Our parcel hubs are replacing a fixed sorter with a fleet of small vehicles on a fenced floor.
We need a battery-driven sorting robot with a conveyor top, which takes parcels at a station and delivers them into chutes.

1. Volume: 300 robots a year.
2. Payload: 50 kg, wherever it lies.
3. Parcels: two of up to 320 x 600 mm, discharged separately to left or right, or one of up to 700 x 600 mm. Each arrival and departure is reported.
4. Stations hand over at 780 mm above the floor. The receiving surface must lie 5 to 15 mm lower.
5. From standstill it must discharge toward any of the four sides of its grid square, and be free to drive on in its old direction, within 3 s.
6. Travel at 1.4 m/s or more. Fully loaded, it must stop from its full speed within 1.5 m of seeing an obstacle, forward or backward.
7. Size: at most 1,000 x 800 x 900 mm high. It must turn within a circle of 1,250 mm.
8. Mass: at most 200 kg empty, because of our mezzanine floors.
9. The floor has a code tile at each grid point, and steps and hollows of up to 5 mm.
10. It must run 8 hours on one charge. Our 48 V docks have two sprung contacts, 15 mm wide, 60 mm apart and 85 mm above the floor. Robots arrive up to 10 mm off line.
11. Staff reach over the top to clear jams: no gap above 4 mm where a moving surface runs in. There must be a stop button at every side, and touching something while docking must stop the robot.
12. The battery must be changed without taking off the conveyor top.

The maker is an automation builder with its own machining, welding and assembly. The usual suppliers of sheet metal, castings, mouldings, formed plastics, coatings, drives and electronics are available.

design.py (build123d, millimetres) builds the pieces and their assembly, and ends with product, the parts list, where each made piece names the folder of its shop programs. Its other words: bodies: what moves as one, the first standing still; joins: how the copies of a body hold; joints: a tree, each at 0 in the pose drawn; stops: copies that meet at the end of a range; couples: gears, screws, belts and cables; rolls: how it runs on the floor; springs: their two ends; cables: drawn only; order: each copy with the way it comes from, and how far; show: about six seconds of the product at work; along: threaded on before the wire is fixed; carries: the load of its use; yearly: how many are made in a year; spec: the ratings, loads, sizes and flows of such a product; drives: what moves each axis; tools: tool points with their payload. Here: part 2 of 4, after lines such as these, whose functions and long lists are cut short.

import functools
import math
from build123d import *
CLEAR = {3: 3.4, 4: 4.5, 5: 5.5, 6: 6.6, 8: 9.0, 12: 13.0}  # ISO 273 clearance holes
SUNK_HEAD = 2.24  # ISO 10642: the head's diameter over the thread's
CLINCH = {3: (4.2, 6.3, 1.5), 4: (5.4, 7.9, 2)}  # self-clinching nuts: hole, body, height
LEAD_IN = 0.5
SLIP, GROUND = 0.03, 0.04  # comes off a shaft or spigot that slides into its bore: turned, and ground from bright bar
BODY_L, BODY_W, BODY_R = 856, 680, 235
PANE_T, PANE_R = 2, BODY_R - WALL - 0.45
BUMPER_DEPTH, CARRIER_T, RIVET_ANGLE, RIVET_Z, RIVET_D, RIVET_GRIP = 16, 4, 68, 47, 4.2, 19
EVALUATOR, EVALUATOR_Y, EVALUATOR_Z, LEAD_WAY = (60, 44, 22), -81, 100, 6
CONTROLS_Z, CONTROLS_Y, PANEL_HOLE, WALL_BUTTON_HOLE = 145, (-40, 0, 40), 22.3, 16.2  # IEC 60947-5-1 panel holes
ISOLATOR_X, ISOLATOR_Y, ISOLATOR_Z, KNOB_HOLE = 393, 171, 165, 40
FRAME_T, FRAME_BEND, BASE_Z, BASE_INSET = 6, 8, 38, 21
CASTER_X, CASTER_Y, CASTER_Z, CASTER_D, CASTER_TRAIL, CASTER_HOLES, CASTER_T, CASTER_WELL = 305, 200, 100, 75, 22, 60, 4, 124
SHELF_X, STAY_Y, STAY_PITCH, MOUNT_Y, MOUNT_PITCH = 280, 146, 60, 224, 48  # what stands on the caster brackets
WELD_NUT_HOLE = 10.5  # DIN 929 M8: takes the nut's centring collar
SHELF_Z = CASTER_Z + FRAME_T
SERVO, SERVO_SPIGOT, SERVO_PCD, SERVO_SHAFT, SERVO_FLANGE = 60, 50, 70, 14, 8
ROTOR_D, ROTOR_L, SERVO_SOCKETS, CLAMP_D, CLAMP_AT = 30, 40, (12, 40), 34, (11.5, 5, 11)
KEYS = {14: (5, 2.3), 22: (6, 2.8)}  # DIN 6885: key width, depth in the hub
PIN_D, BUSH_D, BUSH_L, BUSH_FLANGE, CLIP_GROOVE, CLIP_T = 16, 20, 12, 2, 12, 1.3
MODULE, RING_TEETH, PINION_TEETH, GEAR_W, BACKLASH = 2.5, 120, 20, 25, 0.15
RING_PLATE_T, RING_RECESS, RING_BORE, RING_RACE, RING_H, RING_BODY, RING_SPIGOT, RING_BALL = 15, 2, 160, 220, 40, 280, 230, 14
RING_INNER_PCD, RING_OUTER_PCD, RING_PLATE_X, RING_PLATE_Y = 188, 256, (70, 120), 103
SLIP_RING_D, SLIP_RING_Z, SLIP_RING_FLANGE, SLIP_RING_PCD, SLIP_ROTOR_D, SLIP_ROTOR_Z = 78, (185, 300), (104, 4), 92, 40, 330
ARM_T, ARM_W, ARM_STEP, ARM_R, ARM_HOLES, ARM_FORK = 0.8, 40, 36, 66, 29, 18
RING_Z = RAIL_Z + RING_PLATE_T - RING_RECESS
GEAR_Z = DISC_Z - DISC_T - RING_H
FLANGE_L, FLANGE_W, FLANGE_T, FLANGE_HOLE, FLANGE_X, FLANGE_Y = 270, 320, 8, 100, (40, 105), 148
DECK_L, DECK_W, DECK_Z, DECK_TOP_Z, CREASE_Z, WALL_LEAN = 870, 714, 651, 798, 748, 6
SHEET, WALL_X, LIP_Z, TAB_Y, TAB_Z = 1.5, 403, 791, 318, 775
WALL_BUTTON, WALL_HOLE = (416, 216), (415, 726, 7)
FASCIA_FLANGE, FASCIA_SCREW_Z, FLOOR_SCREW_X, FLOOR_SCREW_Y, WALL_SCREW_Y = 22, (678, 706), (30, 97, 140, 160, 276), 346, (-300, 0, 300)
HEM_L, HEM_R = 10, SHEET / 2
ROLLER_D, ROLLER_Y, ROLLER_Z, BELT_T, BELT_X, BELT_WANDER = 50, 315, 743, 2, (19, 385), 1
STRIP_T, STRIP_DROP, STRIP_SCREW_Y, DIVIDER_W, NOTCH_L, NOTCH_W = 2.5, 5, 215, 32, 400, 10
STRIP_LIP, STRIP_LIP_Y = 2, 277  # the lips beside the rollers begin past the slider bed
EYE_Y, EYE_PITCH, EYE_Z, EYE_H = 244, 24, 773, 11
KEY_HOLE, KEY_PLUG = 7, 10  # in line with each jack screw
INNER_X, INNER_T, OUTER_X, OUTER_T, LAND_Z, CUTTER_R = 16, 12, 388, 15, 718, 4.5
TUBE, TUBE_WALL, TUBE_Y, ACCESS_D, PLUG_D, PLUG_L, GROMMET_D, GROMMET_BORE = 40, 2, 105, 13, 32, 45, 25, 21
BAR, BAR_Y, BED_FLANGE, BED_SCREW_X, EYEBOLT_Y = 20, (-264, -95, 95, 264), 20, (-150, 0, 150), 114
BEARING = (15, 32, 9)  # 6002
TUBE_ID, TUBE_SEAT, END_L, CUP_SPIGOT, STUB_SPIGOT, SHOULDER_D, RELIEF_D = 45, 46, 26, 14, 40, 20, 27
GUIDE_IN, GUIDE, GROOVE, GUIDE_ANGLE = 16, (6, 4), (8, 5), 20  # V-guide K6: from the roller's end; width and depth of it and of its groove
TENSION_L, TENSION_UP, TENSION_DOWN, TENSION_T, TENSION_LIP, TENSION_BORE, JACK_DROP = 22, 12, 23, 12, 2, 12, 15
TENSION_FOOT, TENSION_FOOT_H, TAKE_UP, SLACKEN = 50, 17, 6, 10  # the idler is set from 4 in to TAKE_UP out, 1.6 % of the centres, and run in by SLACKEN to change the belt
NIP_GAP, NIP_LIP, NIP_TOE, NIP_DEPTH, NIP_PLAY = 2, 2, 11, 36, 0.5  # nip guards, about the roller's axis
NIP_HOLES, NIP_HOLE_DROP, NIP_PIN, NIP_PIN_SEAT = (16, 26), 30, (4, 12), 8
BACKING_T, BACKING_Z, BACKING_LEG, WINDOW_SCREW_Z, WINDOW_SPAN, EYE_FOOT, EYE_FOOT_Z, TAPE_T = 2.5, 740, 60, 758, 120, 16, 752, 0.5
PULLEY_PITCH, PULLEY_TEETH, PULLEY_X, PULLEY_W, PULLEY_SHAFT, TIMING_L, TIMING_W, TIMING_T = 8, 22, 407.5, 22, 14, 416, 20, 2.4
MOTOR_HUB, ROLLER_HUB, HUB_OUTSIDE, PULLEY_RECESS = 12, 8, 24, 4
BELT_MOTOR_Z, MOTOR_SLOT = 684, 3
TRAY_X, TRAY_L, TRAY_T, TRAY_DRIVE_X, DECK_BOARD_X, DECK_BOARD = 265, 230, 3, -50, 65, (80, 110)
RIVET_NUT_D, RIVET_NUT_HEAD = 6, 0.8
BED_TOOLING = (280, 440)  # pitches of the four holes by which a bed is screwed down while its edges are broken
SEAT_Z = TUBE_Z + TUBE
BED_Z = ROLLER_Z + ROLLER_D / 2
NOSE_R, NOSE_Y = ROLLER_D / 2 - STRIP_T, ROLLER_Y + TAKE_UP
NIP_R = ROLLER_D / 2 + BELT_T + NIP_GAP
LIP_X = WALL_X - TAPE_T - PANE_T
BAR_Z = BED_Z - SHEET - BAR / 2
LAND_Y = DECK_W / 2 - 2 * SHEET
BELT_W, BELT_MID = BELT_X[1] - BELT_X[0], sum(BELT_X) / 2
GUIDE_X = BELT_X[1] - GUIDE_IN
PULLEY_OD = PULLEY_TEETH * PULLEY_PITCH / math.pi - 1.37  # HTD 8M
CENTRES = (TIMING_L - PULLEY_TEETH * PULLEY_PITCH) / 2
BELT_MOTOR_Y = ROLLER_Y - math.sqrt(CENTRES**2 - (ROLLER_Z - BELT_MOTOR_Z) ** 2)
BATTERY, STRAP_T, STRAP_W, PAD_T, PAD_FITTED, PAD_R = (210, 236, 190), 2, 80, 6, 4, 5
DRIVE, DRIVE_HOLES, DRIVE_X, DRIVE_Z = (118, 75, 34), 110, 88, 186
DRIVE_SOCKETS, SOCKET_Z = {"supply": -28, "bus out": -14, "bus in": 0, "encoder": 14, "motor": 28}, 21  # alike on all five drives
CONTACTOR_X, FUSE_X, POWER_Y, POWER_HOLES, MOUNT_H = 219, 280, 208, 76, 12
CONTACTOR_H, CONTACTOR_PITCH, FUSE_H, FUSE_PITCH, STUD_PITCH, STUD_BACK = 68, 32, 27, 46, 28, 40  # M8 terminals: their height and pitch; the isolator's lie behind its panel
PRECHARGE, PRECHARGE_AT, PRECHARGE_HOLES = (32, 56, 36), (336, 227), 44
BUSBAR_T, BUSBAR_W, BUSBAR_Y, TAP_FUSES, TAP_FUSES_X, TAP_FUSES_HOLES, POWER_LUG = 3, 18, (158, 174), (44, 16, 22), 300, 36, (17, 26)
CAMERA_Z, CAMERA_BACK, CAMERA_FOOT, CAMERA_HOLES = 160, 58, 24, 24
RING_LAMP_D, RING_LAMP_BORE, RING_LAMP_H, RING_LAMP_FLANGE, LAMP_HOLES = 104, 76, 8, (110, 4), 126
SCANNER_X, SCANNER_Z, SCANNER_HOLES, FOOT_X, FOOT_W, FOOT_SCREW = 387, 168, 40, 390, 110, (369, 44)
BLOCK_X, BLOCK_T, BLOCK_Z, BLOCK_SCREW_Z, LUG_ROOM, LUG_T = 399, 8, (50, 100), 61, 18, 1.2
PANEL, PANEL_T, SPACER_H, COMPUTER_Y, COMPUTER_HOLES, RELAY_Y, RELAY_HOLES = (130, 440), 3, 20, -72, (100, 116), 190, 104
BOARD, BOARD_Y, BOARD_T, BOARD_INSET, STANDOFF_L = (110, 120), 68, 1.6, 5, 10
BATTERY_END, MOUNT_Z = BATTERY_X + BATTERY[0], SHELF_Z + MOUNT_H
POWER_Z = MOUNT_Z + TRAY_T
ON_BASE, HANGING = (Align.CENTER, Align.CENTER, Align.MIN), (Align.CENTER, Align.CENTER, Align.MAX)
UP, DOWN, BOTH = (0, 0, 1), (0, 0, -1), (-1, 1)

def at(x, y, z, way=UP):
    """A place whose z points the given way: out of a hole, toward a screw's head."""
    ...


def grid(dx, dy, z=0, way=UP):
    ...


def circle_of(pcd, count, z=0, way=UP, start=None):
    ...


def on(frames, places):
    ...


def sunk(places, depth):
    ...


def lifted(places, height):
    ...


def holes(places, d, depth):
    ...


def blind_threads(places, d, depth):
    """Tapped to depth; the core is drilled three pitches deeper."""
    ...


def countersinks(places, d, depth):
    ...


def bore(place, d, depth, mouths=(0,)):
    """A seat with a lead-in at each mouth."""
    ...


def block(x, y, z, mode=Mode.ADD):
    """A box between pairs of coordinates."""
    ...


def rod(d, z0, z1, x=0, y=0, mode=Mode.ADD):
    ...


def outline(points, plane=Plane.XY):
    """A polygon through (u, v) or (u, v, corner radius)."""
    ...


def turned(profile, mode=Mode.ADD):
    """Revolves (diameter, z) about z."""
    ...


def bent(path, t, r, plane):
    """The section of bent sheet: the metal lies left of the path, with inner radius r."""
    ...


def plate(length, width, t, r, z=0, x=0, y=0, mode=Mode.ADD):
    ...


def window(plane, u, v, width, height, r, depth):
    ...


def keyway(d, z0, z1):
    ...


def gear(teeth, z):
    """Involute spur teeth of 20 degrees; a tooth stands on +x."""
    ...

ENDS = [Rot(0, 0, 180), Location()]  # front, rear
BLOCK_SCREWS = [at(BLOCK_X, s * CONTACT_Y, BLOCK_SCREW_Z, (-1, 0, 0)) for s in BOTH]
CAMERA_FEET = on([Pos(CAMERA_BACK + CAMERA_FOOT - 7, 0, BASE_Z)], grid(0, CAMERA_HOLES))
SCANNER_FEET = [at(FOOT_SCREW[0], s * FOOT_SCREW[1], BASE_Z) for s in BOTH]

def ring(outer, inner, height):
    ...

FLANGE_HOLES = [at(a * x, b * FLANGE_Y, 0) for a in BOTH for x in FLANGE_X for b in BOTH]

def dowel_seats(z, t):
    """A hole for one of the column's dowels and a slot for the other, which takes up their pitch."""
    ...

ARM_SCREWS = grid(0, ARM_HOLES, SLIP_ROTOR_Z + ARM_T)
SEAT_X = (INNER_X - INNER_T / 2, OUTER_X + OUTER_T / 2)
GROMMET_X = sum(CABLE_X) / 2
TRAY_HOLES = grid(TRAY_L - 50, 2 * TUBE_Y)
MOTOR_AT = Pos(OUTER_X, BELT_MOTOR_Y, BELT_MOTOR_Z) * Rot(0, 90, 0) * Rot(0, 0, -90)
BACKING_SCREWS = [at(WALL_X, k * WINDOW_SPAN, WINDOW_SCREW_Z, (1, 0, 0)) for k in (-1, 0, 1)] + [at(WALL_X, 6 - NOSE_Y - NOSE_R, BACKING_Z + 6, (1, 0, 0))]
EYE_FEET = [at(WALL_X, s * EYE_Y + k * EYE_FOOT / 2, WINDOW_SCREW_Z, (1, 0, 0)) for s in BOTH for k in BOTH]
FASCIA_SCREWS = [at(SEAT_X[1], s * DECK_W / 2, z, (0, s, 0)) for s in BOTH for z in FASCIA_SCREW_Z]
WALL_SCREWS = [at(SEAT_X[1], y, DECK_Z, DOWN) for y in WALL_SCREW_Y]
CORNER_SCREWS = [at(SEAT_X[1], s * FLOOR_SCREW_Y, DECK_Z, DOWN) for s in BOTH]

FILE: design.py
FLOOR_SCREWS = [at(x, s * FLOOR_SCREW_Y, DECK_Z - SHEET, DOWN) for s in BOTH for x in FLOOR_SCREW_X]
TAB_SCREW = lifted(WALL_SCREWS[1:2], SHEET)  # holds the floor's tab with the wall
BED_SCREWS = [at(BELT_MID + x, s * (BAR_Y[-1] + BAR / 2 + SHEET), BAR_Z, (0, s, 0)) for s in BOTH for x in BED_SCREW_X]
JACKS = [at(x, -NOSE_Y - NOSE_R, ROLLER_Z - JACK_DROP, (0, -1, 0)) for x in (INNER_X - TENSION_T / 2, OUTER_X + TENSION_T / 2)]
KEY_HOLES = lifted(JACKS, DECK_W / 2 - NOSE_Y - NOSE_R)
GUARD_X = {1: (INNER_X + NIP_PLAY, OUTER_X), -1: (INNER_X + 2 * TENSION_LIP + NIP_PLAY, OUTER_X - 2 * TENSION_LIP)}  # at the drive roller, at the idler


def guard_holes(side, x, way):
    """In line with the pins and screws of a nip guard; side: 1 at the drive roller, -1 at the idler."""
    return [at(x, side * (ROLLER_Y + out), ROLLER_Z - NIP_HOLE_DROP, (way, 0, 0)) for out in NIP_HOLES]


def make_deck_plate():
    with BuildPart() as part:
        plate(FLANGE_L, FLANGE_W, FLANGE_T, 6)
        holes(sunk(FLANGE_HOLES, -FLANGE_T), 8, FLANGE_T)
        dowel_seats(FLANGE_T, FLANGE_T)
        holes([at(0, 0, FLANGE_T)], PLUG_D + 0.5, FLANGE_T)
        for s in BOTH:
            plate(2 * SEAT_X[0] + ACCESS_D + 3, ACCESS_D + 3, FLANGE_T, 7, y=s * TUBE_Y, mode=Mode.SUBTRACT)
            plate(70, 110, FLANGE_T, 15, x=s * 75, mode=Mode.SUBTRACT)
    return part.part


def make_deck_tube():
    seats = [s * x for s in BOTH for x in SEAT_X]
    with BuildPart() as part:
        with BuildSketch(Plane.YZ) as section:
            RectangleRounded(TUBE, TUBE, 2 * TUBE_WALL)
            RectangleRounded(TUBE - 2 * TUBE_WALL, TUBE - 2 * TUBE_WALL, TUBE_WALL, mode=Mode.SUBTRACT)
        extrude(section.sketch, WALL_X + 3, both=True)
        holes([at(x, 0, TUBE / 2) for x in seats], CLEAR[6], TUBE_WALL)
        holes([at(x, 0, -TUBE / 2, DOWN) for x in seats], ACCESS_D, TUBE_WALL)
        holes([at(s * TRAY_X + p.position.X, 0, -TUBE / 2, DOWN) for s in BOTH for p in TRAY_HOLES[::2]], RIVET_NUT_D, TUBE_WALL)
        holes([at(s * GROMMET_X, TUBE / 2, 0, (0, 1, 0)) for s in BOTH], GROMMET_D, TUBE)
    return part.part


def tension_outline(outward=0, inward=0, play=0, lip=0, r=CUTTER_R + 0.5):
    """A tension block about its shaft, x toward the middle of the belt and y up; with its travel and play, its window. The long foot keeps it from cocking."""
    heel, neck, toe = -TENSION_L / 2 - outward, TENSION_L / 2 + inward, TENSION_FOOT - TENSION_L / 2 + inward
    sole, step, top = -TENSION_DOWN - play - lip, TENSION_FOOT_H - TENSION_DOWN + play, TENSION_UP + play + lip
    return [(heel, sole, r), (toe, sole, r), (toe, step, r), (neck, step, CUTTER_R + 0.5), (neck, top, r), (heel, top, r)]


def side_plate(face, t, bottom, way, strip_screws):
    """What both side plates of a belt share; face is the side toward the belt, way points from it into the metal."""
    top, nose, mid = ROLLER_Z + NOSE_R, NOSE_Y + NOSE_R, face + way * t / 2
    half = [(LAND_Y, bottom), (LAND_Y, LAND_Z), (nose, LAND_Z, CUTTER_R), (nose, top, NOSE_R)]
    extrude(outline(half + [(-p[0], *p[1:]) for p in half[::-1]], Plane.YZ.offset(mid)), t / 2, both=True)
    seat = at(face, ROLLER_Y, ROLLER_Z, (-way, 0, 0))
    bore(seat, BEARING[1], BEARING[2] + 0.2)
    holes([seat], RELIEF_D, t)
    extrude(outline(tension_outline(TAKE_UP, SLACKEN, 0.1, r=CUTTER_R), Plane((mid, -ROLLER_Y, ROLLER_Z), (0, 1, 0), (1, 0, 0))), t, both=True, mode=Mode.SUBTRACT)
    holes([JACKS[way > 0]], CLEAR[6], NOSE_R)
    countersinks([at(face + way * t, y, BAR_Z, (way, 0, 0)) for y in BAR_Y], 6, t)
    blind_threads([at(mid, s * TUBE_Y, SEAT_Z, DOWN) for s in BOTH], 6, 16)
    blind_threads([at(mid, y, top) for y in strip_screws], 3, 7)


def make_inner_side_plate():
    with BuildPart() as part:
        side_plate(INNER_X, INNER_T, SEAT_Z, -1, (-STRIP_SCREW_Y, STRIP_SCREW_Y))
        for y in (-188, 0, 188):
            window(Plane.YZ, y, (SEAT_Z + BAR_Z) / 2 + 1, 130, 26, 10, 2 * INNER_X)
        holes(guard_holes(1, INNER_X, 1), NIP_PIN[0] + 0.1, INNER_T)
        blind_threads([at(SEAT_X[0], EYEBOLT_Y, ROLLER_Z + NOSE_R)], 8, 15)  # for a DIN 580 eyebolt: with the divider off, the robot is hoisted by two
    return part.part


def make_outer_side_plate():
    bottom, side = DECK_Z + SHEET, Plane.YZ.offset(SEAT_X[1])
    with BuildPart() as part:
        side_plate(OUTER_X, OUTER_T, bottom, 1, (-STRIP_SCREW_Y, 20, STRIP_SCREW_Y))
        for s in BOTH:
            window(side, s * TUBE_Y, SEAT_Z - TUBE, TUBE + 1, 2 * TUBE, CUTTER_R, OUTER_T)
        for y, width in ((-200, 112), (0, 130), (156, 30)):
            window(side, y, 706, width, 66, 10, OUTER_T)
        window(side, BELT_MOTOR_Y, BELT_MOTOR_Z, SERVO_SPIGOT + MOTOR_SLOT + 0.2, SERVO_SPIGOT + 0.2, SERVO_SPIGOT / 2, OUTER_T)
        for place in on([MOTOR_AT], circle_of(SERVO_PCD, 4)):
            window(side, place.position.Y, place.position.Z, CLEAR[5] + MOTOR_SLOT, CLEAR[5], 2.7, OUTER_T)
        holes(BACKING_SCREWS + EYE_FEET, 4, OUTER_T)
        holes(guard_holes(1, WALL_X, 1), CLEAR[4], OUTER_T)
        blind_threads(sunk(FASCIA_SCREWS, 2 * SHEET) + sunk(WALL_SCREWS + CORNER_SCREWS, SHEET), 4, 10)
    return part.part


NOTCH_X, NOTCH = GUIDE_X - BELT_MID, (GROOVE[0] + 2, GROOVE[1] - SHEET)  # in the bars, for the belt's guide
BED_X = (BELT_X[0] - 1, GUIDE_X - NOTCH[0] / 2)  # the guide runs beside the bed
BED_TOOLING_HOLES = on([Pos(sum(BED_X) / 2, 0, BED_Z)], grid(*BED_TOOLING))


def make_bed_bar():
    half = (OUTER_X - INNER_X) / 2
    with BuildPart() as part:
        with BuildSketch(Plane.YZ) as section:
            RectangleRounded(BAR, BAR, 2)
        extrude(section.sketch, half, both=True)
        blind_threads([at(s * half, 0, 0, (s, 0, 0)) for s in BOTH], 6, 16)
        holes([at(x, BAR / 2, 0, (0, 1, 0)) for x in BED_SCREW_X], 4, BAR)
        block((NOTCH_X - NOTCH[0] / 2, NOTCH_X + NOTCH[0] / 2), (-BAR, BAR), (BAR / 2 - NOTCH[1], BAR), Mode.SUBTRACT)
    return part.part


def make_slider_bed():
    y, low = BAR_Y[-1] + BAR / 2 + SHEET, BED_Z - BED_FLANGE
    with BuildPart() as part:
        extrude(bent([(y, low), (y, BED_Z), (-y, BED_Z), (-y, low)], SHEET, SHEET, Plane.YZ.offset(BED_X[0])), BED_X[1] - BED_X[0])
        holes(BED_SCREWS, CLEAR[4], SHEET)
        holes(BED_TOOLING_HOLES, CLEAR[5], SHEET)
    return part.part


def tension_block(hand):
    """z points along the idler's shaft into the belt, y is up; hand: 1 where x runs toward the belt's middle. A horn of the lip carries the idler's nip guard."""
    back, toe, brow = -NIP_R - NIP_LIP - 1, 1 - NIP_TOE, 6 - NIP_HOLE_DROP
    horn = [(-TENSION_L / 2, -8, 5), (back, brow + 4, 5), (back, -NIP_DEPTH, 2), (toe + 4, -NIP_DEPTH, 5), (4, -TENSION_DOWN - 3, 10)]
    pad = [(back, brow, 2), (back, -NIP_DEPTH, 2), (toe, -NIP_DEPTH, 2), (toe, brow - 4, 2), (toe - 8, brow, 2)]
    for points, height in ((tension_outline(), -TENSION_T), (tension_outline(lip=3)[1:] + horn, TENSION_LIP), (pad, 2 * TENSION_LIP)):
        extrude(outline([(hand * p[0], *p[1:]) for p in points]), height)
    rod(SHOULDER_D, TENSION_LIP, 2 * TENSION_LIP)
    bore(at(0, 0, 2 * TENSION_LIP), BEARING[0], TENSION_BORE)
    blind_threads([at(-hand * TENSION_L / 2, -JACK_DROP, -TENSION_T / 2, (-hand, 0, 0))], 6, 26)


def make_inner_tension_block():
    with BuildPart() as part:
        tension_block(1)
        holes([at(-out, -NIP_HOLE_DROP, 0, DOWN) for out in NIP_HOLES], NIP_PIN[0] + 0.1, 2 * TENSION_LIP)
    return part.part


def make_outer_tension_block():
    with BuildPart() as part:
        tension_block(-1)
        countersinks([at(out, -NIP_HOLE_DROP, 0, DOWN) for out in NIP_HOLES], 4, 2 * TENSION_LIP)
    return part.part


def nip_guard(side):
    """An extrusion that follows the belt at NIP_GAP where it dives behind the fascia. It is pushed onto its pins once the belt is on, and screwed at its outer end."""
    inner, outer = GUARD_X[side]
    with BuildPart() as part:
        with BuildSketch(Plane((inner, side * ROLLER_Y, ROLLER_Z), (0, 1, 0), (1, 0, 0))) as section:
            with Locations((side * (NIP_TOE + NIP_R + NIP_LIP) / 2, -NIP_DEPTH / 2)):
                Rectangle(NIP_R + NIP_LIP - NIP_TOE, NIP_DEPTH)
            Circle(NIP_R, mode=Mode.SUBTRACT)
            fillet(section.vertices(), 0.8)
        extrude(section.sketch, outer - inner)
        holes(guard_holes(side, inner, -1), NIP_PIN[0], NIP_PIN_SEAT + 2)
        blind_threads(guard_holes(side, outer, 1), 4, 15)
    return part.part


def make_drive_nip_guard():
    return nip_guard(1)


def make_idler_nip_guard():
    """It travels with the tension blocks, and so keeps its gap."""
    return nip_guard(-1)


ROLLER_TUBE_L = BELT_W - 2 * END_L
SEAT_L = STUB_SPIGOT + 1
CUP_SEAT = BEARING[2] + 1.2
COLLAR_L = BELT_X[0] - INNER_X
IDLER_SHAFT_L = OUTER_X - INNER_X + 2 * (TENSION_BORE - 2 * TENSION_LIP) - 0.6


def vee(width, depth, middle, top):
    """The corners of the guide or its groove, along the roller and as diameters."""
    root = width / 2 - depth * math.tan(math.radians(GUIDE_ANGLE))
    return [(top, middle + width / 2), (top - 2 * depth, middle + root), (top - 2 * depth, middle - root), (top, middle - width / 2)]


ROLLER_GROOVE = vee(*GROOVE, -GUIDE_IN, ROLLER_D)


def roller_end(spigot, tight, groove=()):
    """The end of a roller from its face at z = 0 inward, with the spigot that is pressed into the tube."""
    end = -END_L - spigot
    return [(ROLLER_D - 1, 0), (ROLLER_D, -LEAD_IN), *groove, (ROLLER_D, -END_L), (TUBE_SEAT + tight, -END_L), (TUBE_SEAT + tight, end + 1), (TUBE_SEAT + tight - 1, end)]


def make_roller_tube():
    half = [(TUBE_ID, ROLLER_TUBE_L / 2 - SEAT_L), (TUBE_SEAT, ROLLER_TUBE_L / 2 - SEAT_L), (TUBE_SEAT, ROLLER_TUBE_L / 2 - LEAD_IN), (TUBE_SEAT + 1, ROLLER_TUBE_L / 2), (ROLLER_D, ROLLER_TUBE_L / 2)]
    with BuildPart() as part:
        turned(half + [(d, -z) for d, z in half[::-1]])
    return part.part


CUP_FIT, STUB_FIT = (CUP_SPIGOT, 0.04), (STUB_SPIGOT, 0.06)
CUP_BORE = BEARING[1] - 0.02  # N7: the outer ring turns with its load
CUP_INSIDE = [(BEARING[1] + 1, 0), (CUP_BORE, -LEAD_IN), (CUP_BORE, -CUP_SEAT), (RELIEF_D, -CUP_SEAT), (RELIEF_D, -END_L - CUP_SPIGOT)]


def make_bearing_cup():
    with BuildPart() as part:
        turned(roller_end(*CUP_FIT, ROLLER_GROOVE) + CUP_INSIDE[::-1])
    return part.part


PULLEY_SEAT, PULLEY_END = PULLEY_X - ROLLER_HUB - BELT_X[1], PULLEY_X + PULLEY_W - BELT_X[1]
JOURNAL_D = BEARING[0] + 0.01  # m5
END_JOURNAL = [(BEARING[0] - 1, COLLAR_L + BEARING[2]), (JOURNAL_D, COLLAR_L + BEARING[2] - LEAD_IN)]
DRIVE_JOURNAL = [(PULLEY_SHAFT - 1, PULLEY_END), (PULLEY_SHAFT - SLIP, PULLEY_END - LEAD_IN), (PULLEY_SHAFT - SLIP, PULLEY_SEAT), (JOURNAL_D, PULLEY_SEAT - 1)]
KEY_L, KEY_DEPTH, KEY_AT = 25, 3, (PULLEY_SEAT + PULLEY_END) / 2


def stub_profile(journal, groove=()):
    return [*journal, (JOURNAL_D, COLLAR_L), (SHOULDER_D, COLLAR_L), (SHOULDER_D, 0), *roller_end(*STUB_FIT, groove)]


def make_end_stub():
    with BuildPart() as part:
        turned([(0, END_JOURNAL[0][1]), *stub_profile(END_JOURNAL), (0, -END_L - STUB_SPIGOT)])
    return part.part


def key_section(grow=0):
    with BuildSketch(Plane.YZ.offset(PULLEY_SHAFT / 2 - KEY_DEPTH)) as sketch, Locations((0, KEY_AT)):
        SlotOverall(KEY_L + grow, KEYS[PULLEY_SHAFT][0], rotation=90)
    return sketch.sketch


def make_drive_stub():
    with BuildPart() as part:
        turned([(0, PULLEY_END), *stub_profile(DRIVE_JOURNAL, ROLLER_GROOVE), (0, -END_L - STUB_SPIGOT)])
        extrude(key_section(0.2), PULLEY_SHAFT, mode=Mode.SUBTRACT)
    return part.part


def make_idler_shaft():
    with BuildPart() as part:
        rod(BEARING[0] - GROUND, -IDLER_SHAFT_L / 2, IDLER_SHAFT_L / 2)
        chamfer(part.edges().filter_by(GeomType.CIRCLE), LEAD_IN)
    return part.part


def nose_cap(x0, x1, lips, screws):
    """Beside the rollers, a lip on each edge toward a belt narrows the gap; at the drive roller it ends above the nip guard. lips: the ways in which they point."""
    y, low = NOSE_Y + ROLLER_D / 2, ROLLER_Z - STRIP_DROP
    extrude(bent([(y, low), (y, BED_Z), (-y, BED_Z), (-y, low)], STRIP_T, NOSE_R, Plane.YZ.offset(x0)), x1 - x0)
    for way in lips:
        tip = x0 if way < 0 else x1
        lip = (tip - way * STRIP_LIP, tip + way)
        block(lip, (-STRIP_LIP_Y, STRIP_LIP_Y), (BED_Z - 2 * STRIP_T, BED_Z + 1), Mode.SUBTRACT)
        block(lip, (0, math.copysign(DECK_W, tip)), (low - 1, ROLLER_Z + 1), Mode.SUBTRACT)
    countersinks(screws, 3, STRIP_T)


DIVIDER_SCREWS = grid(2 * SEAT_X[0], 2 * STRIP_SCREW_Y, BED_Z)
STRIP_SCREWS = [at(SEAT_X[1], y, BED_Z) for y in (-STRIP_SCREW_Y, 20, STRIP_SCREW_Y)]


def make_divider():
    with BuildPart() as part:
        nose_cap(-DIVIDER_W / 2 - STRIP_LIP, DIVIDER_W / 2 + STRIP_LIP, BOTH, DIVIDER_SCREWS)
        plate(2 * NOTCH_W, NOTCH_L, 2 * STRIP_T, 2, BED_Z - STRIP_T - 1, x=DIVIDER_W / 2, mode=Mode.SUBTRACT)
    return part.part


def make_nose_strip():
    with BuildPart() as part:
        nose_cap(OUTER_X - STRIP_LIP, WALL_X, BOTH[:1], STRIP_SCREWS)
    return part.part


END_FACE_Y, END_FACE_Z, WALL_REACH = DECK_W / 2 - SHEET, DECK_Z + 4, LAND_Y - 0.2
WALL_KNEE_Z = (CREASE_Z + DECK_TOP_Z) / 2  # above it the end faces are flush with the leaning wall


def make_end_wall():
    out, end = DECK_L / 2, END_FACE_Y
    corner = end - 2 * SHEET
    with BuildPart() as part:
        section = [(OUTER_X, DECK_Z), (out, DECK_Z), (out, CREASE_Z), (out - WALL_LEAN, DECK_TOP_Z), (LIP_X, DECK_TOP_Z), (LIP_X, TAB_Z)]
        extrude(bent(section, SHEET, SHEET, Plane.XZ), WALL_REACH, both=True)
        block((LIP_X - 1, LIP_X + 2 * SHEET), (-end, TAB_Y), (TAB_Z - 1, LIP_Z), Mode.SUBTRACT)
        for s in BOTH:
            block((OUTER_X - 1, out + 1), (s * corner, s * end), (DECK_Z - 1, CREASE_Z + 3), Mode.SUBTRACT)
            block((OUTER_X - 1, WALL_X + 1), (s * (DECK_W / 2 - FASCIA_FLANGE - 1), s * end), (DECK_Z - 1, DECK_Z + 2), Mode.SUBTRACT)
            turn = [(out, s * (corner - 5)), (out, s * end), (WALL_X, s * end)][::s]
            extrude(bent(turn, SHEET, SHEET, Plane.XY.offset(END_FACE_Z)), CREASE_Z - END_FACE_Z - 2)
            edge = out - 2 * SHEET
            face = [(OUTER_X, END_FACE_Z), (edge, END_FACE_Z), (edge, WALL_KNEE_Z), (out - WALL_LEAN, DECK_TOP_Z, 2), (LIP_X, DECK_TOP_Z, 2), (LIP_X, BED_Z), (WALL_X, CREASE_Z), (WALL_X, LAND_Z), (OUTER_X, LAND_Z)]
            extrude(outline(face, Plane.XZ.offset(-s * (end - SHEET / 2))), SHEET / 2, both=True)
        holes(sunk(FASCIA_SCREWS, SHEET) + WALL_SCREWS, CLEAR[4], SHEET)
        holes([at(*WALL_BUTTON, DECK_TOP_Z)], WALL_BUTTON_HOLE, SHEET)
        holes([at(WALL_HOLE[0], -end, WALL_HOLE[1], (0, -1, 0))], WALL_HOLE[2], SHEET)
    return part.part


def make_fascia():
    """Its top edge is hemmed inward, which rounds and stiffens it; the nip guards stand between it and the belts."""
    y, roll = DECK_W / 2, HEM_R + SHEET
    with BuildPart() as part:
        with BuildSketch(Plane.YZ) as section:
            add(bent([(y - FASCIA_FLANGE, DECK_Z), (y, DECK_Z), (y, ROLLER_Z - roll)], SHEET, SHEET, Plane.XY))
            with Locations((y - roll, ROLLER_Z - roll)):
                with BuildSketch(mode=Mode.PRIVATE) as hem:
                    Circle(roll)
                    Circle(HEM_R, mode=Mode.SUBTRACT)
                    split(bisect_by=Plane.ZX)
                    add(outline([(-roll, 0), (-roll, roll - HEM_L), (-HEM_R, roll - HEM_L), (-HEM_R, 0)]))
                add(hem.sketch)
        extrude(section.sketch, WALL_X, both=True)
        holes(on(ENDS, FASCIA_SCREWS + CORNER_SCREWS), CLEAR[4], SHEET)
        holes(on(ENDS, sunk(FLOOR_SCREWS, SHEET)), CLINCH[4][0], SHEET)
        holes(on(ENDS, KEY_HOLES), KEY_HOLE, SHEET)  # the belts are tensioned and tracked through these, with every guard on
    return part.part


def make_deck_floor():
    with BuildPart() as part:
        plate(OUTER_X - 2, 2 * LAND_Y, SHEET, 4, DECK_Z - SHEET, x=OUTER_X / 2)
        plate(2 * OUTER_T + 4, 60, SHEET, 4, DECK_Z - SHEET, x=OUTER_X)
        plate(FLANGE_L + 6, FLANGE_W + 6, SHEET, 9, DECK_Z - SHEET, mode=Mode.SUBTRACT)
        for k in range(8):
            plate(5, 60, SHEET, 2.4, DECK_Z - SHEET, x=OUTER_X - 40 - 16 * k, y=BELT_MOTOR_Y, mode=Mode.SUBTRACT)
            plate(5, 60, SHEET, 2.4, DECK_Z - SHEET, x=OUTER_X - 40 - 16 * k, y=-BELT_MOTOR_Y, mode=Mode.SUBTRACT)
        holes(FLOOR_SCREWS + TAB_SCREW, CLEAR[4], SHEET)
    return part.part


WINDOW_END, WINDOW_TOP = LAND_Y - 1, LIP_Z - 0.5
PANE_Y, PANE_Z = (-WINDOW_END, TAB_Y - 0.5), (BED_Z + 0.5, WINDOW_TOP)


def eye_windows():
    for s in BOTH:
        window(Plane.YZ.offset(WALL_X), s * EYE_Y, EYE_Z + EYE_H / 2, EYE_PITCH, EYE_H, 2, BACKING_T)


def make_window_backing():
    """It takes the parcels' push on the window, and shuts the toothed belt's drive off from the conveyor."""
    end, tab, leg, foot = WINDOW_END, TAB_Y - 0.5, WINDOW_END - BACKING_LEG, ROLLER_Z - NIP_DEPTH
    with BuildPart() as part:
        face = [(-end, BACKING_Z, 2), (leg, BACKING_Z, 5), (leg, foot, 5), (end, foot, 2), (end, TAB_Z - 0.5), (tab, TAB_Z - 0.5, 1), (tab, WINDOW_TOP), (-end, WINDOW_TOP)]
        extrude(outline(face, Plane.YZ.offset(WALL_X)), BACKING_T)
        holes(lifted(BACKING_SCREWS + EYE_FEET + guard_holes(1, WALL_X, 1), BACKING_T), CLEAR[4], BACKING_T)
        holes([at(WALL_X + BACKING_T, ROLLER_Y, ROLLER_Z, (1, 0, 0))], RELIEF_D, BACKING_T)  # for the pulley's hub
        eye_windows()
    return part.part


def make_sensor_window():
    """It lies on its backing, flush under the wall's lip."""
    with BuildPart() as part:
        block((LIP_X, LIP_X + PANE_T), PANE_Y, PANE_Z)
    return part.part


def make_window_tape():
    """It lets the pane grow on the steel, 0.2 at each end."""
    with BuildPart() as part:
        block((WALL_X - TAPE_T, WALL_X), PANE_Y, PANE_Z)
        eye_windows()
    return part.part


EYE_SCREW_X = 15


def make_sensor_bracket():
    """Its back is x = 0, the sensor's seat z = 0."""
    with BuildPart() as part:
        extrude(bent([(21, 0), (0, 0), (0, EYE_FOOT_Z - EYE_Z)], SHEET, SHEET, Plane.XZ), EYE_PITCH / 2 + 6, both=True)
        holes([at(SHEET, s * EYE_FOOT / 2, WINDOW_SCREW_Z - EYE_Z, (1, 0, 0)) for s in BOTH], CLEAR[4], SHEET)
        holes([at(EYE_SCREW_X, s * EYE_PITCH / 2, 0) for s in BOTH], CLINCH[3][0], SHEET)
    return part.part


# ---------------------------------------------------------------- carriers of the electrics and boards
def board_holes(size, z=0):
    return grid(size[0] - 2 * BOARD_INSET, size[1] - 2 * BOARD_INSET, z)


def circuit_board(size):
    with BuildPart() as part:
        plate(*size, BOARD_T, 3)
        holes(board_holes(size, BOARD_T), 3.2, BOARD_T)
    return part.part


def make_control_board():
    return circuit_board(BOARD)


def make_deck_board():
    return circuit_board(DECK_BOARD)


def make_drive_tray():
    """Its top face is z = 0."""
    with BuildPart() as part:
        plate(TRAY_L, 2 * TUBE_Y + TUBE - 10, TRAY_T, 8, -TRAY_T)
        holes(TRAY_HOLES, CLEAR[4], TRAY_T)
        holes(on([Pos(TRAY_DRIVE_X, 0, 0)], grid(DRIVE_HOLES, 0)), CLINCH[4][0], TRAY_T)
        holes(on([Pos(DECK_BOARD_X, 0, 0)], board_holes(DECK_BOARD)), CLINCH[3][0], TRAY_T)
    return part.part

def make_electronics_plate():
    with BuildPart() as part:
        plate(*PANEL, PANEL_T, 15)
        holes(grid(STAY_PITCH, 2 * STAY_Y, PANEL_T), CLEAR[5], PANEL_T)
        holes(on([Pos(0, COMPUTER_Y, PANEL_T)], grid(*COMPUTER_HOLES)) + on([Pos(0, RELAY_Y, PANEL_T)], grid(RELAY_HOLES, 0)), CLINCH[4][0], PANEL_T)
        holes(on([Pos(0, BOARD_Y, PANEL_T)], board_holes(BOARD)), CLINCH[3][0], PANEL_T)
    return part.part


def make_camera_bracket():
    with BuildPart() as part:
        path = [(-CAMERA_HOLES / 2 - 8, CAMERA_Z), (CAMERA_BACK, CAMERA_Z), (CAMERA_BACK, BASE_Z), (CAMERA_BACK + CAMERA_FOOT, BASE_Z)]
        extrude(bent(path, TRAY_T, TRAY_T, Plane.XZ), CAMERA_HOLES / 2 + 8, both=True)
        holes(sunk(CAMERA_FEET, -TRAY_T), CLEAR[4], TRAY_T)
        holes(grid(CAMERA_HOLES, CAMERA_HOLES, CAMERA_Z + TRAY_T), CLEAR[3], TRAY_T)
    return part.part


def make_scanner_bracket():
    """As at the rear, where its back stops the battery."""
    narrow = SCANNER_HOLES / 2 + 12
    with BuildPart() as part:
        path = [(SCANNER_X + 26, SCANNER_Z), (BATTERY_END, SCANNER_Z), (BATTERY_END, BASE_Z), (FOOT_X, BASE_Z)]
        extrude(bent(path, TRAY_T, TRAY_T, Plane.XZ), FOOT_W / 2, both=True)
        for s in BOTH:
            block((BATTERY_END, BODY_L), (s * narrow, s * FOOT_W), (BASE_Z + 22, SCANNER_Z), Mode.SUBTRACT)
        holes(lifted(SCANNER_FEET, TRAY_T), CLEAR[6], TRAY_T)
        holes(on([Pos(SCANNER_X, 0, SCANNER_Z)], grid(0, SCANNER_HOLES)), CLEAR[4], TRAY_T)
    return part.part


def make_contact_bracket():
    """It lies on the foot of the rear scanner's bracket."""
    with BuildPart() as part:
        path = [(FOOT_SCREW[0] - 10, BASE_Z + TRAY_T), (BLOCK_X, BASE_Z + TRAY_T), (BLOCK_X, BLOCK_SCREW_Z + 9)]
        extrude(bent(path, TRAY_T, TRAY_T, Plane.XZ), FOOT_W / 2, both=True)
        holes(lifted(SCANNER_FEET, 2 * TRAY_T), CLEAR[6], TRAY_T)
        holes(lifted(BLOCK_SCREWS, TRAY_T), CLEAR[4], TRAY_T)
    return part.part


MOUNTS = [Pos(SHELF_X, s * MOUNT_Y, MOUNT_Z) for s in BOTH]  # fuse block, power plate
CONTACTOR, FUSE, PRECHARGE_UNIT = Pos(CONTACTOR_X, POWER_Y, POWER_Z), Pos(FUSE_X, POWER_Y, POWER_Z), Pos(*PRECHARGE_AT, POWER_Z)
POWER_FEET = on([CONTACTOR, FUSE], grid(0, POWER_HOLES)) + on([PRECHARGE_UNIT], grid(0, PRECHARGE_HOLES))
ISOLATOR = at(ISOLATOR_X, ISOLATOR_Y, ISOLATOR_Z, (1, 0, 0))
# Of each pair, the first is toward the robot's middle. The fuse's first terminal goes to the isolator's second stud, and its first stud to the contactor's first terminal.
FUSE_TERMINALS, CONTACTOR_TERMINALS = on([FUSE], grid(0, FUSE_PITCH, FUSE_H)), on([CONTACTOR], grid(0, CONTACTOR_PITCH, CONTACTOR_H))
STUD_X = ISOLATOR_X - STUD_BACK
STUDS = [at(STUD_X, ISOLATOR_Y + s * STUD_PITCH / 2, ISOLATOR_Z, (-1, 0, 0)) for s in BOTH]
TAP_FUSE_HOLDER = Pos(TAP_FUSES_X, sum(BUSBAR_Y) / 2, POWER_Z + CONTACTOR_H + BUSBAR_T)


def make_power_plate():
    """Main fuse, contactor and precharge unit stand on it behind the rear cover, and its flange holds the isolator."""
    near, far, tongue = STAY_Y + 14, MOUNT_Y + MOUNT_PITCH / 2 + 10, (ISOLATOR_Y - 23, ISOLATOR_Y + 23)
    start, end, root = CONTACTOR_X - 24, PRECHARGE_AT[0] + 18, ISOLATOR_X - 20
    with BuildPart() as part:
        flat = [(start, near, 5), (end - 12, near, 5), (end - 12, tongue[0], 5), (root, tongue[0]), (root, tongue[1]), (end, tongue[1] + 20, 5), (end, far, 5), (start, far, 5)]
        extrude(outline(flat, Plane.XY.offset(MOUNT_Z)), TRAY_T)
        extrude(bent([(root, MOUNT_Z), (ISOLATOR_X, MOUNT_Z), (ISOLATOR_X, ISOLATOR_Z + 23)], TRAY_T, TRAY_T, Plane.XZ.offset(-ISOLATOR_Y)), 23, both=True)
        holes(on(MOUNTS[1:], grid(STAY_PITCH, MOUNT_PITCH, TRAY_T)), CLEAR[5], TRAY_T)
        holes(POWER_FEET, 4, TRAY_T)
        holes([ISOLATOR], PANEL_HOLE, TRAY_T)
    return part.part


def make_fuse_busbar():
    """From the main fuse up to the isolator's stud. The sleeves of both busbars are left off."""
    x, y, z = FUSE_TERMINALS[0].position
    with BuildPart() as part:
        extrude(bent([(x - BUSBAR_W / 2, z), (STUD_X, z), (STUD_X, ISOLATOR_Z + BUSBAR_W / 2)], BUSBAR_T, BUSBAR_T, Plane.XZ.offset(-y)), BUSBAR_W / 2, both=True)
        holes(lifted([FUSE_TERMINALS[0], STUDS[1]], BUSBAR_T), CLEAR[8], BUSBAR_T)
    return part.part


def make_contactor_busbar():
    """From the isolator over to the contactor, clear of the screws below it; it carries the fuses of both thin leads that tap it."""
    (x, y, z), lane, half = CONTACTOR_TERMINALS[0].position, STUDS[0].position.Y, BUSBAR_W / 2
    (near, far), root = BUSBAR_Y, STUD_X - 4 * BUSBAR_T
    with BuildPart() as part:
        extrude(bent([(STUD_X, ISOLATOR_Z - half), (STUD_X, z + BUSBAR_T), (root, z + BUSBAR_T)], BUSBAR_T, BUSBAR_T, Plane.XZ.offset(-lane)), half, both=True)
        flat = [(root, lane - half), (root - 7, lane - half, 3), (root - 17, near, 3), (x - half, near, 6), (x - half, y + half, 3), (x + half, y + half, 3), (x + half, far, 3), (root - 8, far, 3), (root, lane + half)]
        extrude(outline(flat, Plane.XY.offset(z)), BUSBAR_T)
        holes(lifted([CONTACTOR_TERMINALS[0], STUDS[0]], BUSBAR_T), CLEAR[8], BUSBAR_T)
        holes(on([TAP_FUSE_HOLDER], grid(TAP_FUSES_HOLES, 0)), 4, BUSBAR_T)
    return part.part


def make_battery_strap():
    half = [(BATTERY[1] / 2 + 2, BASE_Z + BATTERY[2] + PAD_FITTED), (BATTERY[1] / 2 + 2, SHELF_Z), (STAY_Y + 10, SHELF_Z)]
    with BuildPart() as part:
        extrude(bent([(-y, z) for y, z in half[::-1]] + half, STRAP_T, STRAP_T, Plane.YZ), STRAP_W / 2, both=True)
        holes(grid(STAY_PITCH, 2 * STAY_Y, SHELF_Z + STRAP_T), CLEAR[5], STRAP_T)
    return part.part


def make_battery_pad():
    with BuildPart() as part:
        plate(STRAP_W - 10, BATTERY[1] - 30, PAD_T, PAD_R)
    return part.part


# ---------------------------------------------------------------- bought parts
def hexagon(flats, z0, z1, mode=Mode.ADD):
    with BuildSketch(Plane.XY.offset(z0)) as sketch:
        RegularPolygon(flats / 2, 6, major_radius=False)
    extrude(sketch.sketch, z1 - z0, mode=mode)


@functools.cache
def make_screw(name):
    standard, size = name.split(" M")
    d, length = map(int, size.split("x"))
    top = {"ISO4762": d, "ISO7380": 0.55 * d}.get(standard, 0)
    with BuildPart() as part:
        if standard == "ISO4762":
            across = {3: 5.5, 4: 7, 5: 8.5, 6: 10, 8: 13, 12: 18}[d]
            head = [(d, 0), (across, 0), (across, 0.9 * d), (0.9 * across, d)]
        elif standard == "ISO7380":
            across = {3: 5.7, 4: 7.6, 5: 9.5, 6: 10.5, 8: 14}[d]
            head = [(d, 0), (across, 0), (across, 0.15 * top), (0.9 * across, 0.4 * top), (0.8 * d, top)]
        else:
            head = [(d, (1 - SUNK_HEAD) * d / 2), (SUNK_HEAD * d, 0)] if standard == "ISO10642" else [(d, 0)]
        turned([(0, -length), (0.8 * d, -length), (d, 0.1 * d - length), *head, (0, top)])
        hexagon((0.8 if standard == "ISO4762" else 0.55) * d, top - 0.4 * d, top, Mode.SUBTRACT)
    return part.part


def make_nut(d, flats, height):
    with BuildPart() as part:
        hexagon(flats, 0, height)
        rod(d, 0, height, mode=Mode.SUBTRACT)
    return part.part


def make_weld_nut():
    with BuildPart() as part:
        add(make_nut(8, 14, 6.5))
        add(Pos(0, 0, -1) * ring(WELD_NUT_HOLE - 0.1, 8, 1))
    return part.part


def revolved(profile):
    with BuildPart() as part:
        turned(profile)
    return part.part


def make_clinch_nut(d):
    hole, body, height = CLINCH[d]
    return revolved([(d, -0.9), (hole, -0.9), (hole, 0), (body, 0), (body, height), (d, height)])


def make_rivet_nut():
    """As sold: the bulge that setting raises behind the wall is left off."""
    return revolved([(4, -10), (RIVET_NUT_D, -10), (RIVET_NUT_D, 0), (9, 0), (9, RIVET_NUT_HEAD), (4.2, RIVET_NUT_HEAD), (4.2, -4), (4, -4)])


def make_grommet():
    """The drive's plugs pass its bore."""
    lip, far = GROMMET_D + 4, -TUBE - 3
    return revolved([(GROMMET_BORE, far), (GROMMET_D - 1, far), (GROMMET_D + 1.5, -TUBE), (GROMMET_D, -TUBE), (GROMMET_D, 0), (lip, 0), (lip, 2), (GROMMET_BORE, 2)])


def make_lug():
    """Its barrel points along y."""
    with BuildPart() as part:
        plate(12, 28, LUG_T, 4, y=8)
        with Locations(at(0, 11, 3.5, (0, 1, 0))):
            Cylinder(3.5, 11, align=ON_BASE)
        rod(6.4, 0, LUG_T, mode=Mode.SUBTRACT)
    return part.part


def make_power_lug():
    """Its barrel stands upright beside the screw."""
    reach, height = POWER_LUG
    with BuildPart() as part:
        plate(reach + 15, 16, BUSBAR_T, 4, x=(reach - 1) / 2)
        rod(11, 0, height, reach)
        rod(8.4, 0, BUSBAR_T, mode=Mode.SUBTRACT)
    return part.part


def make_key_plug():
    """The fascia's face is z = 0."""
    return revolved([(0, -SHEET - 2), (KEY_HOLE - 1, -SHEET - 2), (KEY_HOLE + 1, -SHEET), (KEY_HOLE, -SHEET), (KEY_HOLE, 0), (KEY_PLUG, 0), (KEY_PLUG - 1, 0.8), (0, 0.8)])


def make_push_rivet():
    """Its barb catches on z = 0."""
    shank = RIVET_D - 0.1
    return revolved([(0, -4), (shank - 1, -4), (shank + 1, -0.1), (shank, -0.1), (shank, RIVET_GRIP), (8, RIVET_GRIP), (6, RIVET_GRIP + 1.5), (0, RIVET_GRIP + 1.5)])


def make_dowel(d, length):
    return revolved([(0, 0), (0.8 * d, 0), (d, 0.1 * d), (d, length - 0.1 * d), (0.8 * d, length), (0, length)])


def make_clip():
    with BuildPart() as part:
        add(ring(23, CLIP_GROOVE, CLIP_T))
        block((0, 12), (-5.2, 5.2), (0, CLIP_T), Mode.SUBTRACT)
    return part.part


def make_key():
    with BuildPart() as part:
        extrude(key_section(), KEYS[PULLEY_SHAFT][0])
    return part.part


def make_servo(length):
    """The case, its face on z = 0; brake and encoder are in its tail, and the two sockets look along +x."""
    with BuildPart() as part:
        plate(SERVO, SERVO, length, 4, -length)
        with Locations(*circle_of(SERVO_PCD + 14, 4, -SERVO_FLANGE)):
            Box(21, 21, length, align=HANGING, mode=Mode.SUBTRACT)
        rod(SERVO_SPIGOT - SLIP, 0, 3)
        holes(circle_of(SERVO_PCD, 4), CLEAR[5], SERVO_FLANGE)
        rod(SERVO_SHAFT + 0.06, 20 - length, 3, mode=Mode.SUBTRACT)
        rod(ROTOR_D + 1, -ROTOR_L - 17, -15, mode=Mode.SUBTRACT)
        for z in SERVO_SOCKETS:
            block((SERVO / 2, SERVO / 2 + 8), (-9, 9), (z - length - 8, z - length + 8))
    return part.part


def make_servo_rotor(length):
    return revolved([(0, 20.1 - length), (SERVO_SHAFT, 20.1 - length), (SERVO_SHAFT, -ROTOR_L - 16), (ROTOR_D, -ROTOR_L - 16), (ROTOR_D, -16), (SERVO_SHAFT, -16), (SERVO_SHAFT, 29), (SERVO_SHAFT - 2, 30), (0, 30)])


def make_gearbox(length, spigot, collar, pcd, flange=None):
    """The housing, its output face on z = 0; the motor's adapter is at its tail. A flange wider than the motor has plain holes."""
    wide = (flange or 0) > SERVO
    with BuildPart() as part:
        rod(spigot if wide else SERVO, 20 - length, 0)
        plate(SERVO, SERVO, 20, 4, -length)
        rod(spigot - SLIP, 0, 4)
        if flange:
            plate(flange, flange, 10 if wide else 14, 8 if wide else 4, -10 if wide else -14)
        holes(circle_of(pcd, 4), CLEAR[6] if wide else 5, 12)
        rod(collar + 0.06, -length, 4, mode=Mode.SUBTRACT)
        rod(SERVO_SPIGOT, -length, 3.5 - length, mode=Mode.SUBTRACT)
        rod(CLAMP_D + 6, -length, 18 - length, mode=Mode.SUBTRACT)
        holes([at(CLAMP_AT[0], SERVO / 2, CLAMP_AT[2] - length, (0, 1, 0))], 9, SERVO / 2)
        holes(circle_of(SERVO_PCD, 4, -length, DOWN), 5, 12)
    return part.part


def make_gearbox_input(length, collar):
    """The sun wheel's shaft with the slit hub that clamps the motor's."""
    x, y, z = CLAMP_AT
    with BuildPart() as part:
        turned([(d, h - length) for d, h in ((SERVO_SHAFT, 5), (CLAMP_D, 5), (CLAMP_D, 17), (collar, 17), (collar, 34), (8, 34), (8, 44), (0, 44), (0, 31), (SERVO_SHAFT, 31))])
        block((0, CLAMP_D), (-0.75, 0.75), (-length, 26 - length), Mode.SUBTRACT)
        seat = at(x, y, z - length, (0, 1, 0))
        holes(lifted([seat], CLAMP_D), 7.6, CLAMP_D)
        holes([seat], CLEAR[4], y)
        holes([seat], 4, CLAMP_D)
    return part.part


def make_gearbox_output(length, collar, shoulder, d, end, thread):
    """The output shaft with its fitted key and a tapped end."""
    width, depth = KEYS[d]
    with BuildPart() as part:
        turned([(0, 44.2 - length), (8.4, 44.2 - length), (8.4, 34.2 - length), (collar, 34.2 - length), (collar, shoulder), (d - SLIP, shoulder), (d - SLIP, end - LEAD_IN), (d - 1, end), (0, end)])
        block((0, d / 2 + depth - 0.3), (0.01 - width / 2, width / 2 - 0.01), (shoulder + 2, end - 2))
        holes([at(0, 0, end)], thread, 2.5 * thread)
    return part.part


def pulley(hub):
    """HTD 8M, its teeth from z = 0 up."""
    rod(PULLEY_OD, 0, PULLEY_W)
    holes(circle_of(PULLEY_OD - 2, PULLEY_TEETH, PULLEY_W), 5.1, PULLEY_W)
    rod(HUB_OUTSIDE, -hub, 0)
    rod(PULLEY_SHAFT, -hub, PULLEY_W, mode=Mode.SUBTRACT)
    keyway(PULLEY_SHAFT, -hub, PULLEY_W)


def make_motor_pulley():
    with BuildPart() as part:
        pulley(MOTOR_HUB)
        for z in (-1, PULLEY_W):
            add(Pos(0, 0, z) * ring(PULLEY_OD + 5, HUB_OUTSIDE, 1))
        rod(HUB_OUTSIDE, PULLEY_W - PULLEY_RECESS, PULLEY_W, mode=Mode.SUBTRACT)
    return part.part


# One set screw bears on the key, one on the shaft.
SET_SCREWS = [at(PULLEY_SHAFT / 2 + KEYS[PULLEY_SHAFT][0] - KEY_DEPTH, 0, PULLEY_W / 2, (1, 0, 0)), at(0, (PULLEY_SHAFT - SLIP) / 2, PULLEY_W / 2, (0, 1, 0))]


def make_roller_pulley():
    with BuildPart() as part:
        pulley(ROLLER_HUB)
        holes(lifted(SET_SCREWS, PULLEY_OD / 2), 6, PULLEY_OD / 2 + 1)
    return part.part


def make_conveyor_belt():
    """A V-guide is welded into it near the outer edge."""
    x0, x1, back = BELT_X[0] + BELT_WANDER, BELT_X[1] - BELT_WANDER, ROLLER_D + 2 * BELT_T
    section = [(x, ROLLER_Z + d / 2) for d, x in [(ROLLER_D, x0), (back, x0), (back, x1), (ROLLER_D, x1), *vee(*GUIDE, GUIDE_X, ROLLER_D)]]
    with BuildPart() as part:
        for s in BOTH:
            axis = Axis((0, s * ROLLER_Y, ROLLER_Z), (-s, 0, 0))
            revolve(outline(section, Plane.XZ.offset(-s * ROLLER_Y)), axis, 180)
        for turn in (0, 180):
            extrude(outline(section, Plane.XZ).rotate(Axis((0, 0, ROLLER_Z), (1, 0, 0)), turn), ROLLER_Y, both=True)
    return part.part


def make_toothed_belt():
    motor, roller = Vector(BELT_MOTOR_Y, BELT_MOTOR_Z), Vector(ROLLER_Y, ROLLER_Z)
    slope = math.degrees(math.atan2((roller - motor).Y, (roller - motor).X))
    with BuildPart() as part:
        with BuildSketch(Plane.YZ.offset(PULLEY_X + PULLEY_W / 2)) as section, Locations((motor + roller) / 2):
            SlotCenterToCenter(CENTRES, PULLEY_OD + 2 * TIMING_T, slope)
            SlotCenterToCenter(CENTRES, PULLEY_OD, slope, mode=Mode.SUBTRACT)
        extrude(section.sketch, TIMING_W / 2, both=True)
    return part.part


def ball_track(d, z):
    """The crossed faces on which a slewing ring's balls bear."""
    return [(d, z - RING_BALL / 2), (d + RING_BALL, z), (d, z + RING_BALL / 2)]


def make_slewing_inner():
    race = RING_RACE - 0.1
    with BuildPart() as part:
        turned([(RING_BORE, 0), (race - 2, 0), (race - 2, 4), (race, 4), *ball_track(race, RING_H / 2 + GEAR_Z - RING_Z), (race, RING_H), (RING_BORE, RING_H)])
        holes(circle_of(RING_INNER_PCD, 8, RING_H), CLEAR[8], RING_H)
        holes(circle_of(RING_INNER_PCD, 8, RING_H), 14, 12)
    return part.part


def make_slewing_outer():
    with BuildPart() as part:
        extrude(gear(RING_TEETH, 0), GEAR_W, dir=UP)
        rod(RING_BODY, GEAR_W, RING_H)
        rod(RING_SPIGOT - 0.1, RING_H, RING_H + 4)
        chamfer(part.edges().sort_by(Axis.Z)[-1], 1)
        turned([(0, 0), (RING_RACE, 0), *ball_track(RING_RACE, RING_H / 2), (RING_RACE, RING_H + 4), (0, RING_H + 4)], Mode.SUBTRACT)
        holes(circle_of(RING_OUTER_PCD, 12, RING_H), 8, 20)
    return part.part


def make_caster_plate():
    with BuildPart() as part:
        plate(CASTER_HOLES + 20, CASTER_HOLES + 20, CASTER_T, 8, -CASTER_T)
        rod(56, -10, -CASTER_T)
        rod(20, -18, -10)
        holes(grid(CASTER_HOLES, CASTER_HOLES), CLEAR[8], CASTER_T)
    return part.part


def make_caster_fork():
    axle = CASTER_D / 2 - CASTER_Z
    with BuildPart() as part:
        rod(56, -21, -10.1)
        rod(20.06, -18.1, -10, mode=Mode.SUBTRACT)
        for s in BOTH:
            leg = [(-20, -20), (20, -20), (CASTER_TRAIL + 14, axle - 10, 8), (CASTER_TRAIL - 10, axle - 10, 8)]
            extrude(outline(leg, Plane.XZ.offset(s * 16.5)), 2, both=True)
        with Locations(at(CASTER_TRAIL, 0, axle, (0, 1, 0))):
            Cylinder(5, 42)
    return part.part


def make_caster_wheel():
    return revolved([(10.06, -14.3), (18, -14.3), (18, -11), (CASTER_D - 20, -11), (CASTER_D - 20, -13), (CASTER_D, -13, 4), (CASTER_D, 13, 4), (CASTER_D - 20, 13), (CASTER_D - 20, 11), (18, 11), (18, 14.3), (10.06, 14.3)])


def make_unit(length, width, height, pitch, d, sockets=()):
    """A cased unit on a foot of 3 mm, with its sockets as boxes."""
    with BuildPart() as part:
        plate(length, width, 3, 2)
        case = (length, pitch[1] - 2 * d - 3) if pitch[1] > pitch[0] else (pitch[0] - 2 * d - 3, width)
        plate(*case, height, 2)
        holes(grid(*pitch, 3), CLEAR[d], 3)
        for socket in sockets:
            block(*socket)
    return part.part


def make_servo_drive():
    with BuildPart() as part:
        add(make_unit(*DRIVE, (DRIVE_HOLES, 0), 4))
        for k in range(-3, 4):  # cooling ribs
            block((-46, 46), (7 * k - 2, 7 * k + 2), (DRIVE[2] - 5, DRIVE[2]), Mode.SUBTRACT)
        for x in DRIVE_SOCKETS.values():  # the motor's has the brake too, and those of the bus logic supply, torque-off and brake release
            block((x - 6, x + 6), (DRIVE[1] / 2, DRIVE[1] / 2 + 2), (SOCKET_Z - 7, SOCKET_Z + 7))
        block((48, 52), (-26, -12), (SOCKET_Z - 5, SOCKET_Z + 5))  # inputs
    return part.part


def make_switchgear(width, body, height, pitch):
    """A contactor or fuse holder with two tapped terminals on top."""
    with BuildPart() as part:
        add(make_unit(width, POWER_HOLES + 12, body, (0, POWER_HOLES), 4, [((-9, 9), (s * pitch / 2 - 9, s * pitch / 2 + 9), (body, height)) for s in BOTH]))
        holes(grid(0, pitch, height), 8, 14)
    return part.part


def make_tap_fuse_holder():
    """Its foot is its input; the two blade fuses are drawn upward."""
    return make_unit(*TAP_FUSES, (TAP_FUSES_HOLES, 0), 4, [((-10, 10), (y - 2, y + 2), (TAP_FUSES[2], TAP_FUSES[2] + 5)) for y in (-4, 4)])


def make_edge_evaluator():
    """Its back is z = 0."""
    with BuildPart() as part:
        plate(*EVALUATOR, 3)
    return part.part


def make_computer():
    with BuildPart() as part:
        add(make_unit(COMPUTER_HOLES[0] + 12, COMPUTER_HOLES[1] + 10, 44, COMPUTER_HOLES, 4, [((56, 58), (y - 8, y + 8), (14, 28)) for y in (-36, -12, 12, 36)]))
        for k in range(-5, 6):
            block((-36, 56), (8 * k - 2, 8 * k + 2), (38, 44), Mode.SUBTRACT)
        block((28, 48), (20, 36), (38, 44))
        for s in BOTH:  # antennas
            rod(9, 44, 110, -46, s * 40)
    return part.part


def make_battery():
    """Plugs and handle are on the end that faces the rear cover."""
    with BuildPart() as part:
        plate(*BATTERY, 8, x=-BATTERY[0] / 2)
        block((0, 26), (58, 110), (90, 162))  # the main plug, which is drawn upward
        block((0, 26), (-78, -62), (73, 97))  # charging
        block((0, 12), (-78, -62), (158, 174))  # management bus
        block((0, 34), (-98, -84), (62, 182))  # handle
        block((0, 24), (-98, -84), (72, 172), Mode.SUBTRACT)
    return part.part


def make_fuse_block():
    """Its blade fuses are drawn upward; the branches leave its front, and the feeds come into its top."""
    with BuildPart() as part:
        add(make_unit(STAY_PITCH + 14, 88, 36, (STAY_PITCH, MOUNT_PITCH), 5, [((9, 21), (-40, 40), (36, 40))]))
        for k in range(6):
            block((-19, 0), (13 * k - 35, 13 * k - 30), (36, 42))
    return part.part


def make_camera():
    with BuildPart() as part:
        plate(36, 36, 40, 3, -40)
        rod(30, -72, -40)
        block((-22, -18), (-7, 7), (-38, -14))
        holes(grid(CAMERA_HOLES, CAMERA_HOLES), 3, 8)
    return part.part


def make_ring_lamp():
    """It hangs through the base plate by its flange, its whole face open to the floor."""
    width, t = RING_LAMP_FLANGE
    with BuildPart() as part:
        plate(width, width, t, 8)
        rod(RING_LAMP_D, -RING_LAMP_H, 0)
        rod(RING_LAMP_BORE, -RING_LAMP_H, t, mode=Mode.SUBTRACT)
        holes(circle_of(LAMP_HOLES, 4, t), CLEAR[4], t)
    return part.part


def make_slip_ring():
    """The stator; its leads leave the side of its lower end."""
    d, t = SLIP_RING_FLANGE
    with BuildPart() as part:
        rod(SLIP_RING_D, *SLIP_RING_Z)
        rod(d, RING_Z, RING_Z + t)
        rod(SLIP_ROTOR_D + 0.06, SLIP_RING_Z[0] + 20, SLIP_RING_Z[1], mode=Mode.SUBTRACT)
        holes(circle_of(SLIP_RING_PCD, 4, RING_Z + t), CLEAR[4], t)
    return part.part


def make_slip_ring_rotor():
    with BuildPart() as part:
        rod(SLIP_ROTOR_D, SLIP_RING_Z[0] + 20.1, SLIP_ROTOR_Z)
        holes(sunk(ARM_SCREWS, ARM_T), 3, 10)
    return part.part


def make_scanner():
    with BuildPart() as part:
        plate(50, 50, 34, 5)
        turned([(0, 34), (44, 34), (38, 62), (42, 62), (42, 70, 3), (0, 70)])
        holes(grid(0, SCANNER_HOLES, 0, DOWN), 4, 10)
    return part.part


def make_parcel_sensor():
    with BuildPart() as part:
        plate(18, EYE_PITCH + 8, EYE_H, 1.5, x=EYE_SCREW_X - 4)
        holes([at(EYE_SCREW_X, s * EYE_PITCH / 2, EYE_H) for s in BOTH], CLEAR[3], EYE_H)
    return part.part


def make_stop_button(d, head, height, depth):
    """The panel's face is z = 0."""
    collar, stem = d + 5, 0.5 * head
    return revolved([(0, -depth), (d - 1, -depth), (d - 1, -14), (d, -14), (d, 0), (collar, 0), (collar, 0.2 * height), (stem, 0.2 * height), (stem, 0.45 * height), (head, 0.45 * height), (head, height - 1, 0.2 * height), (0, height)])
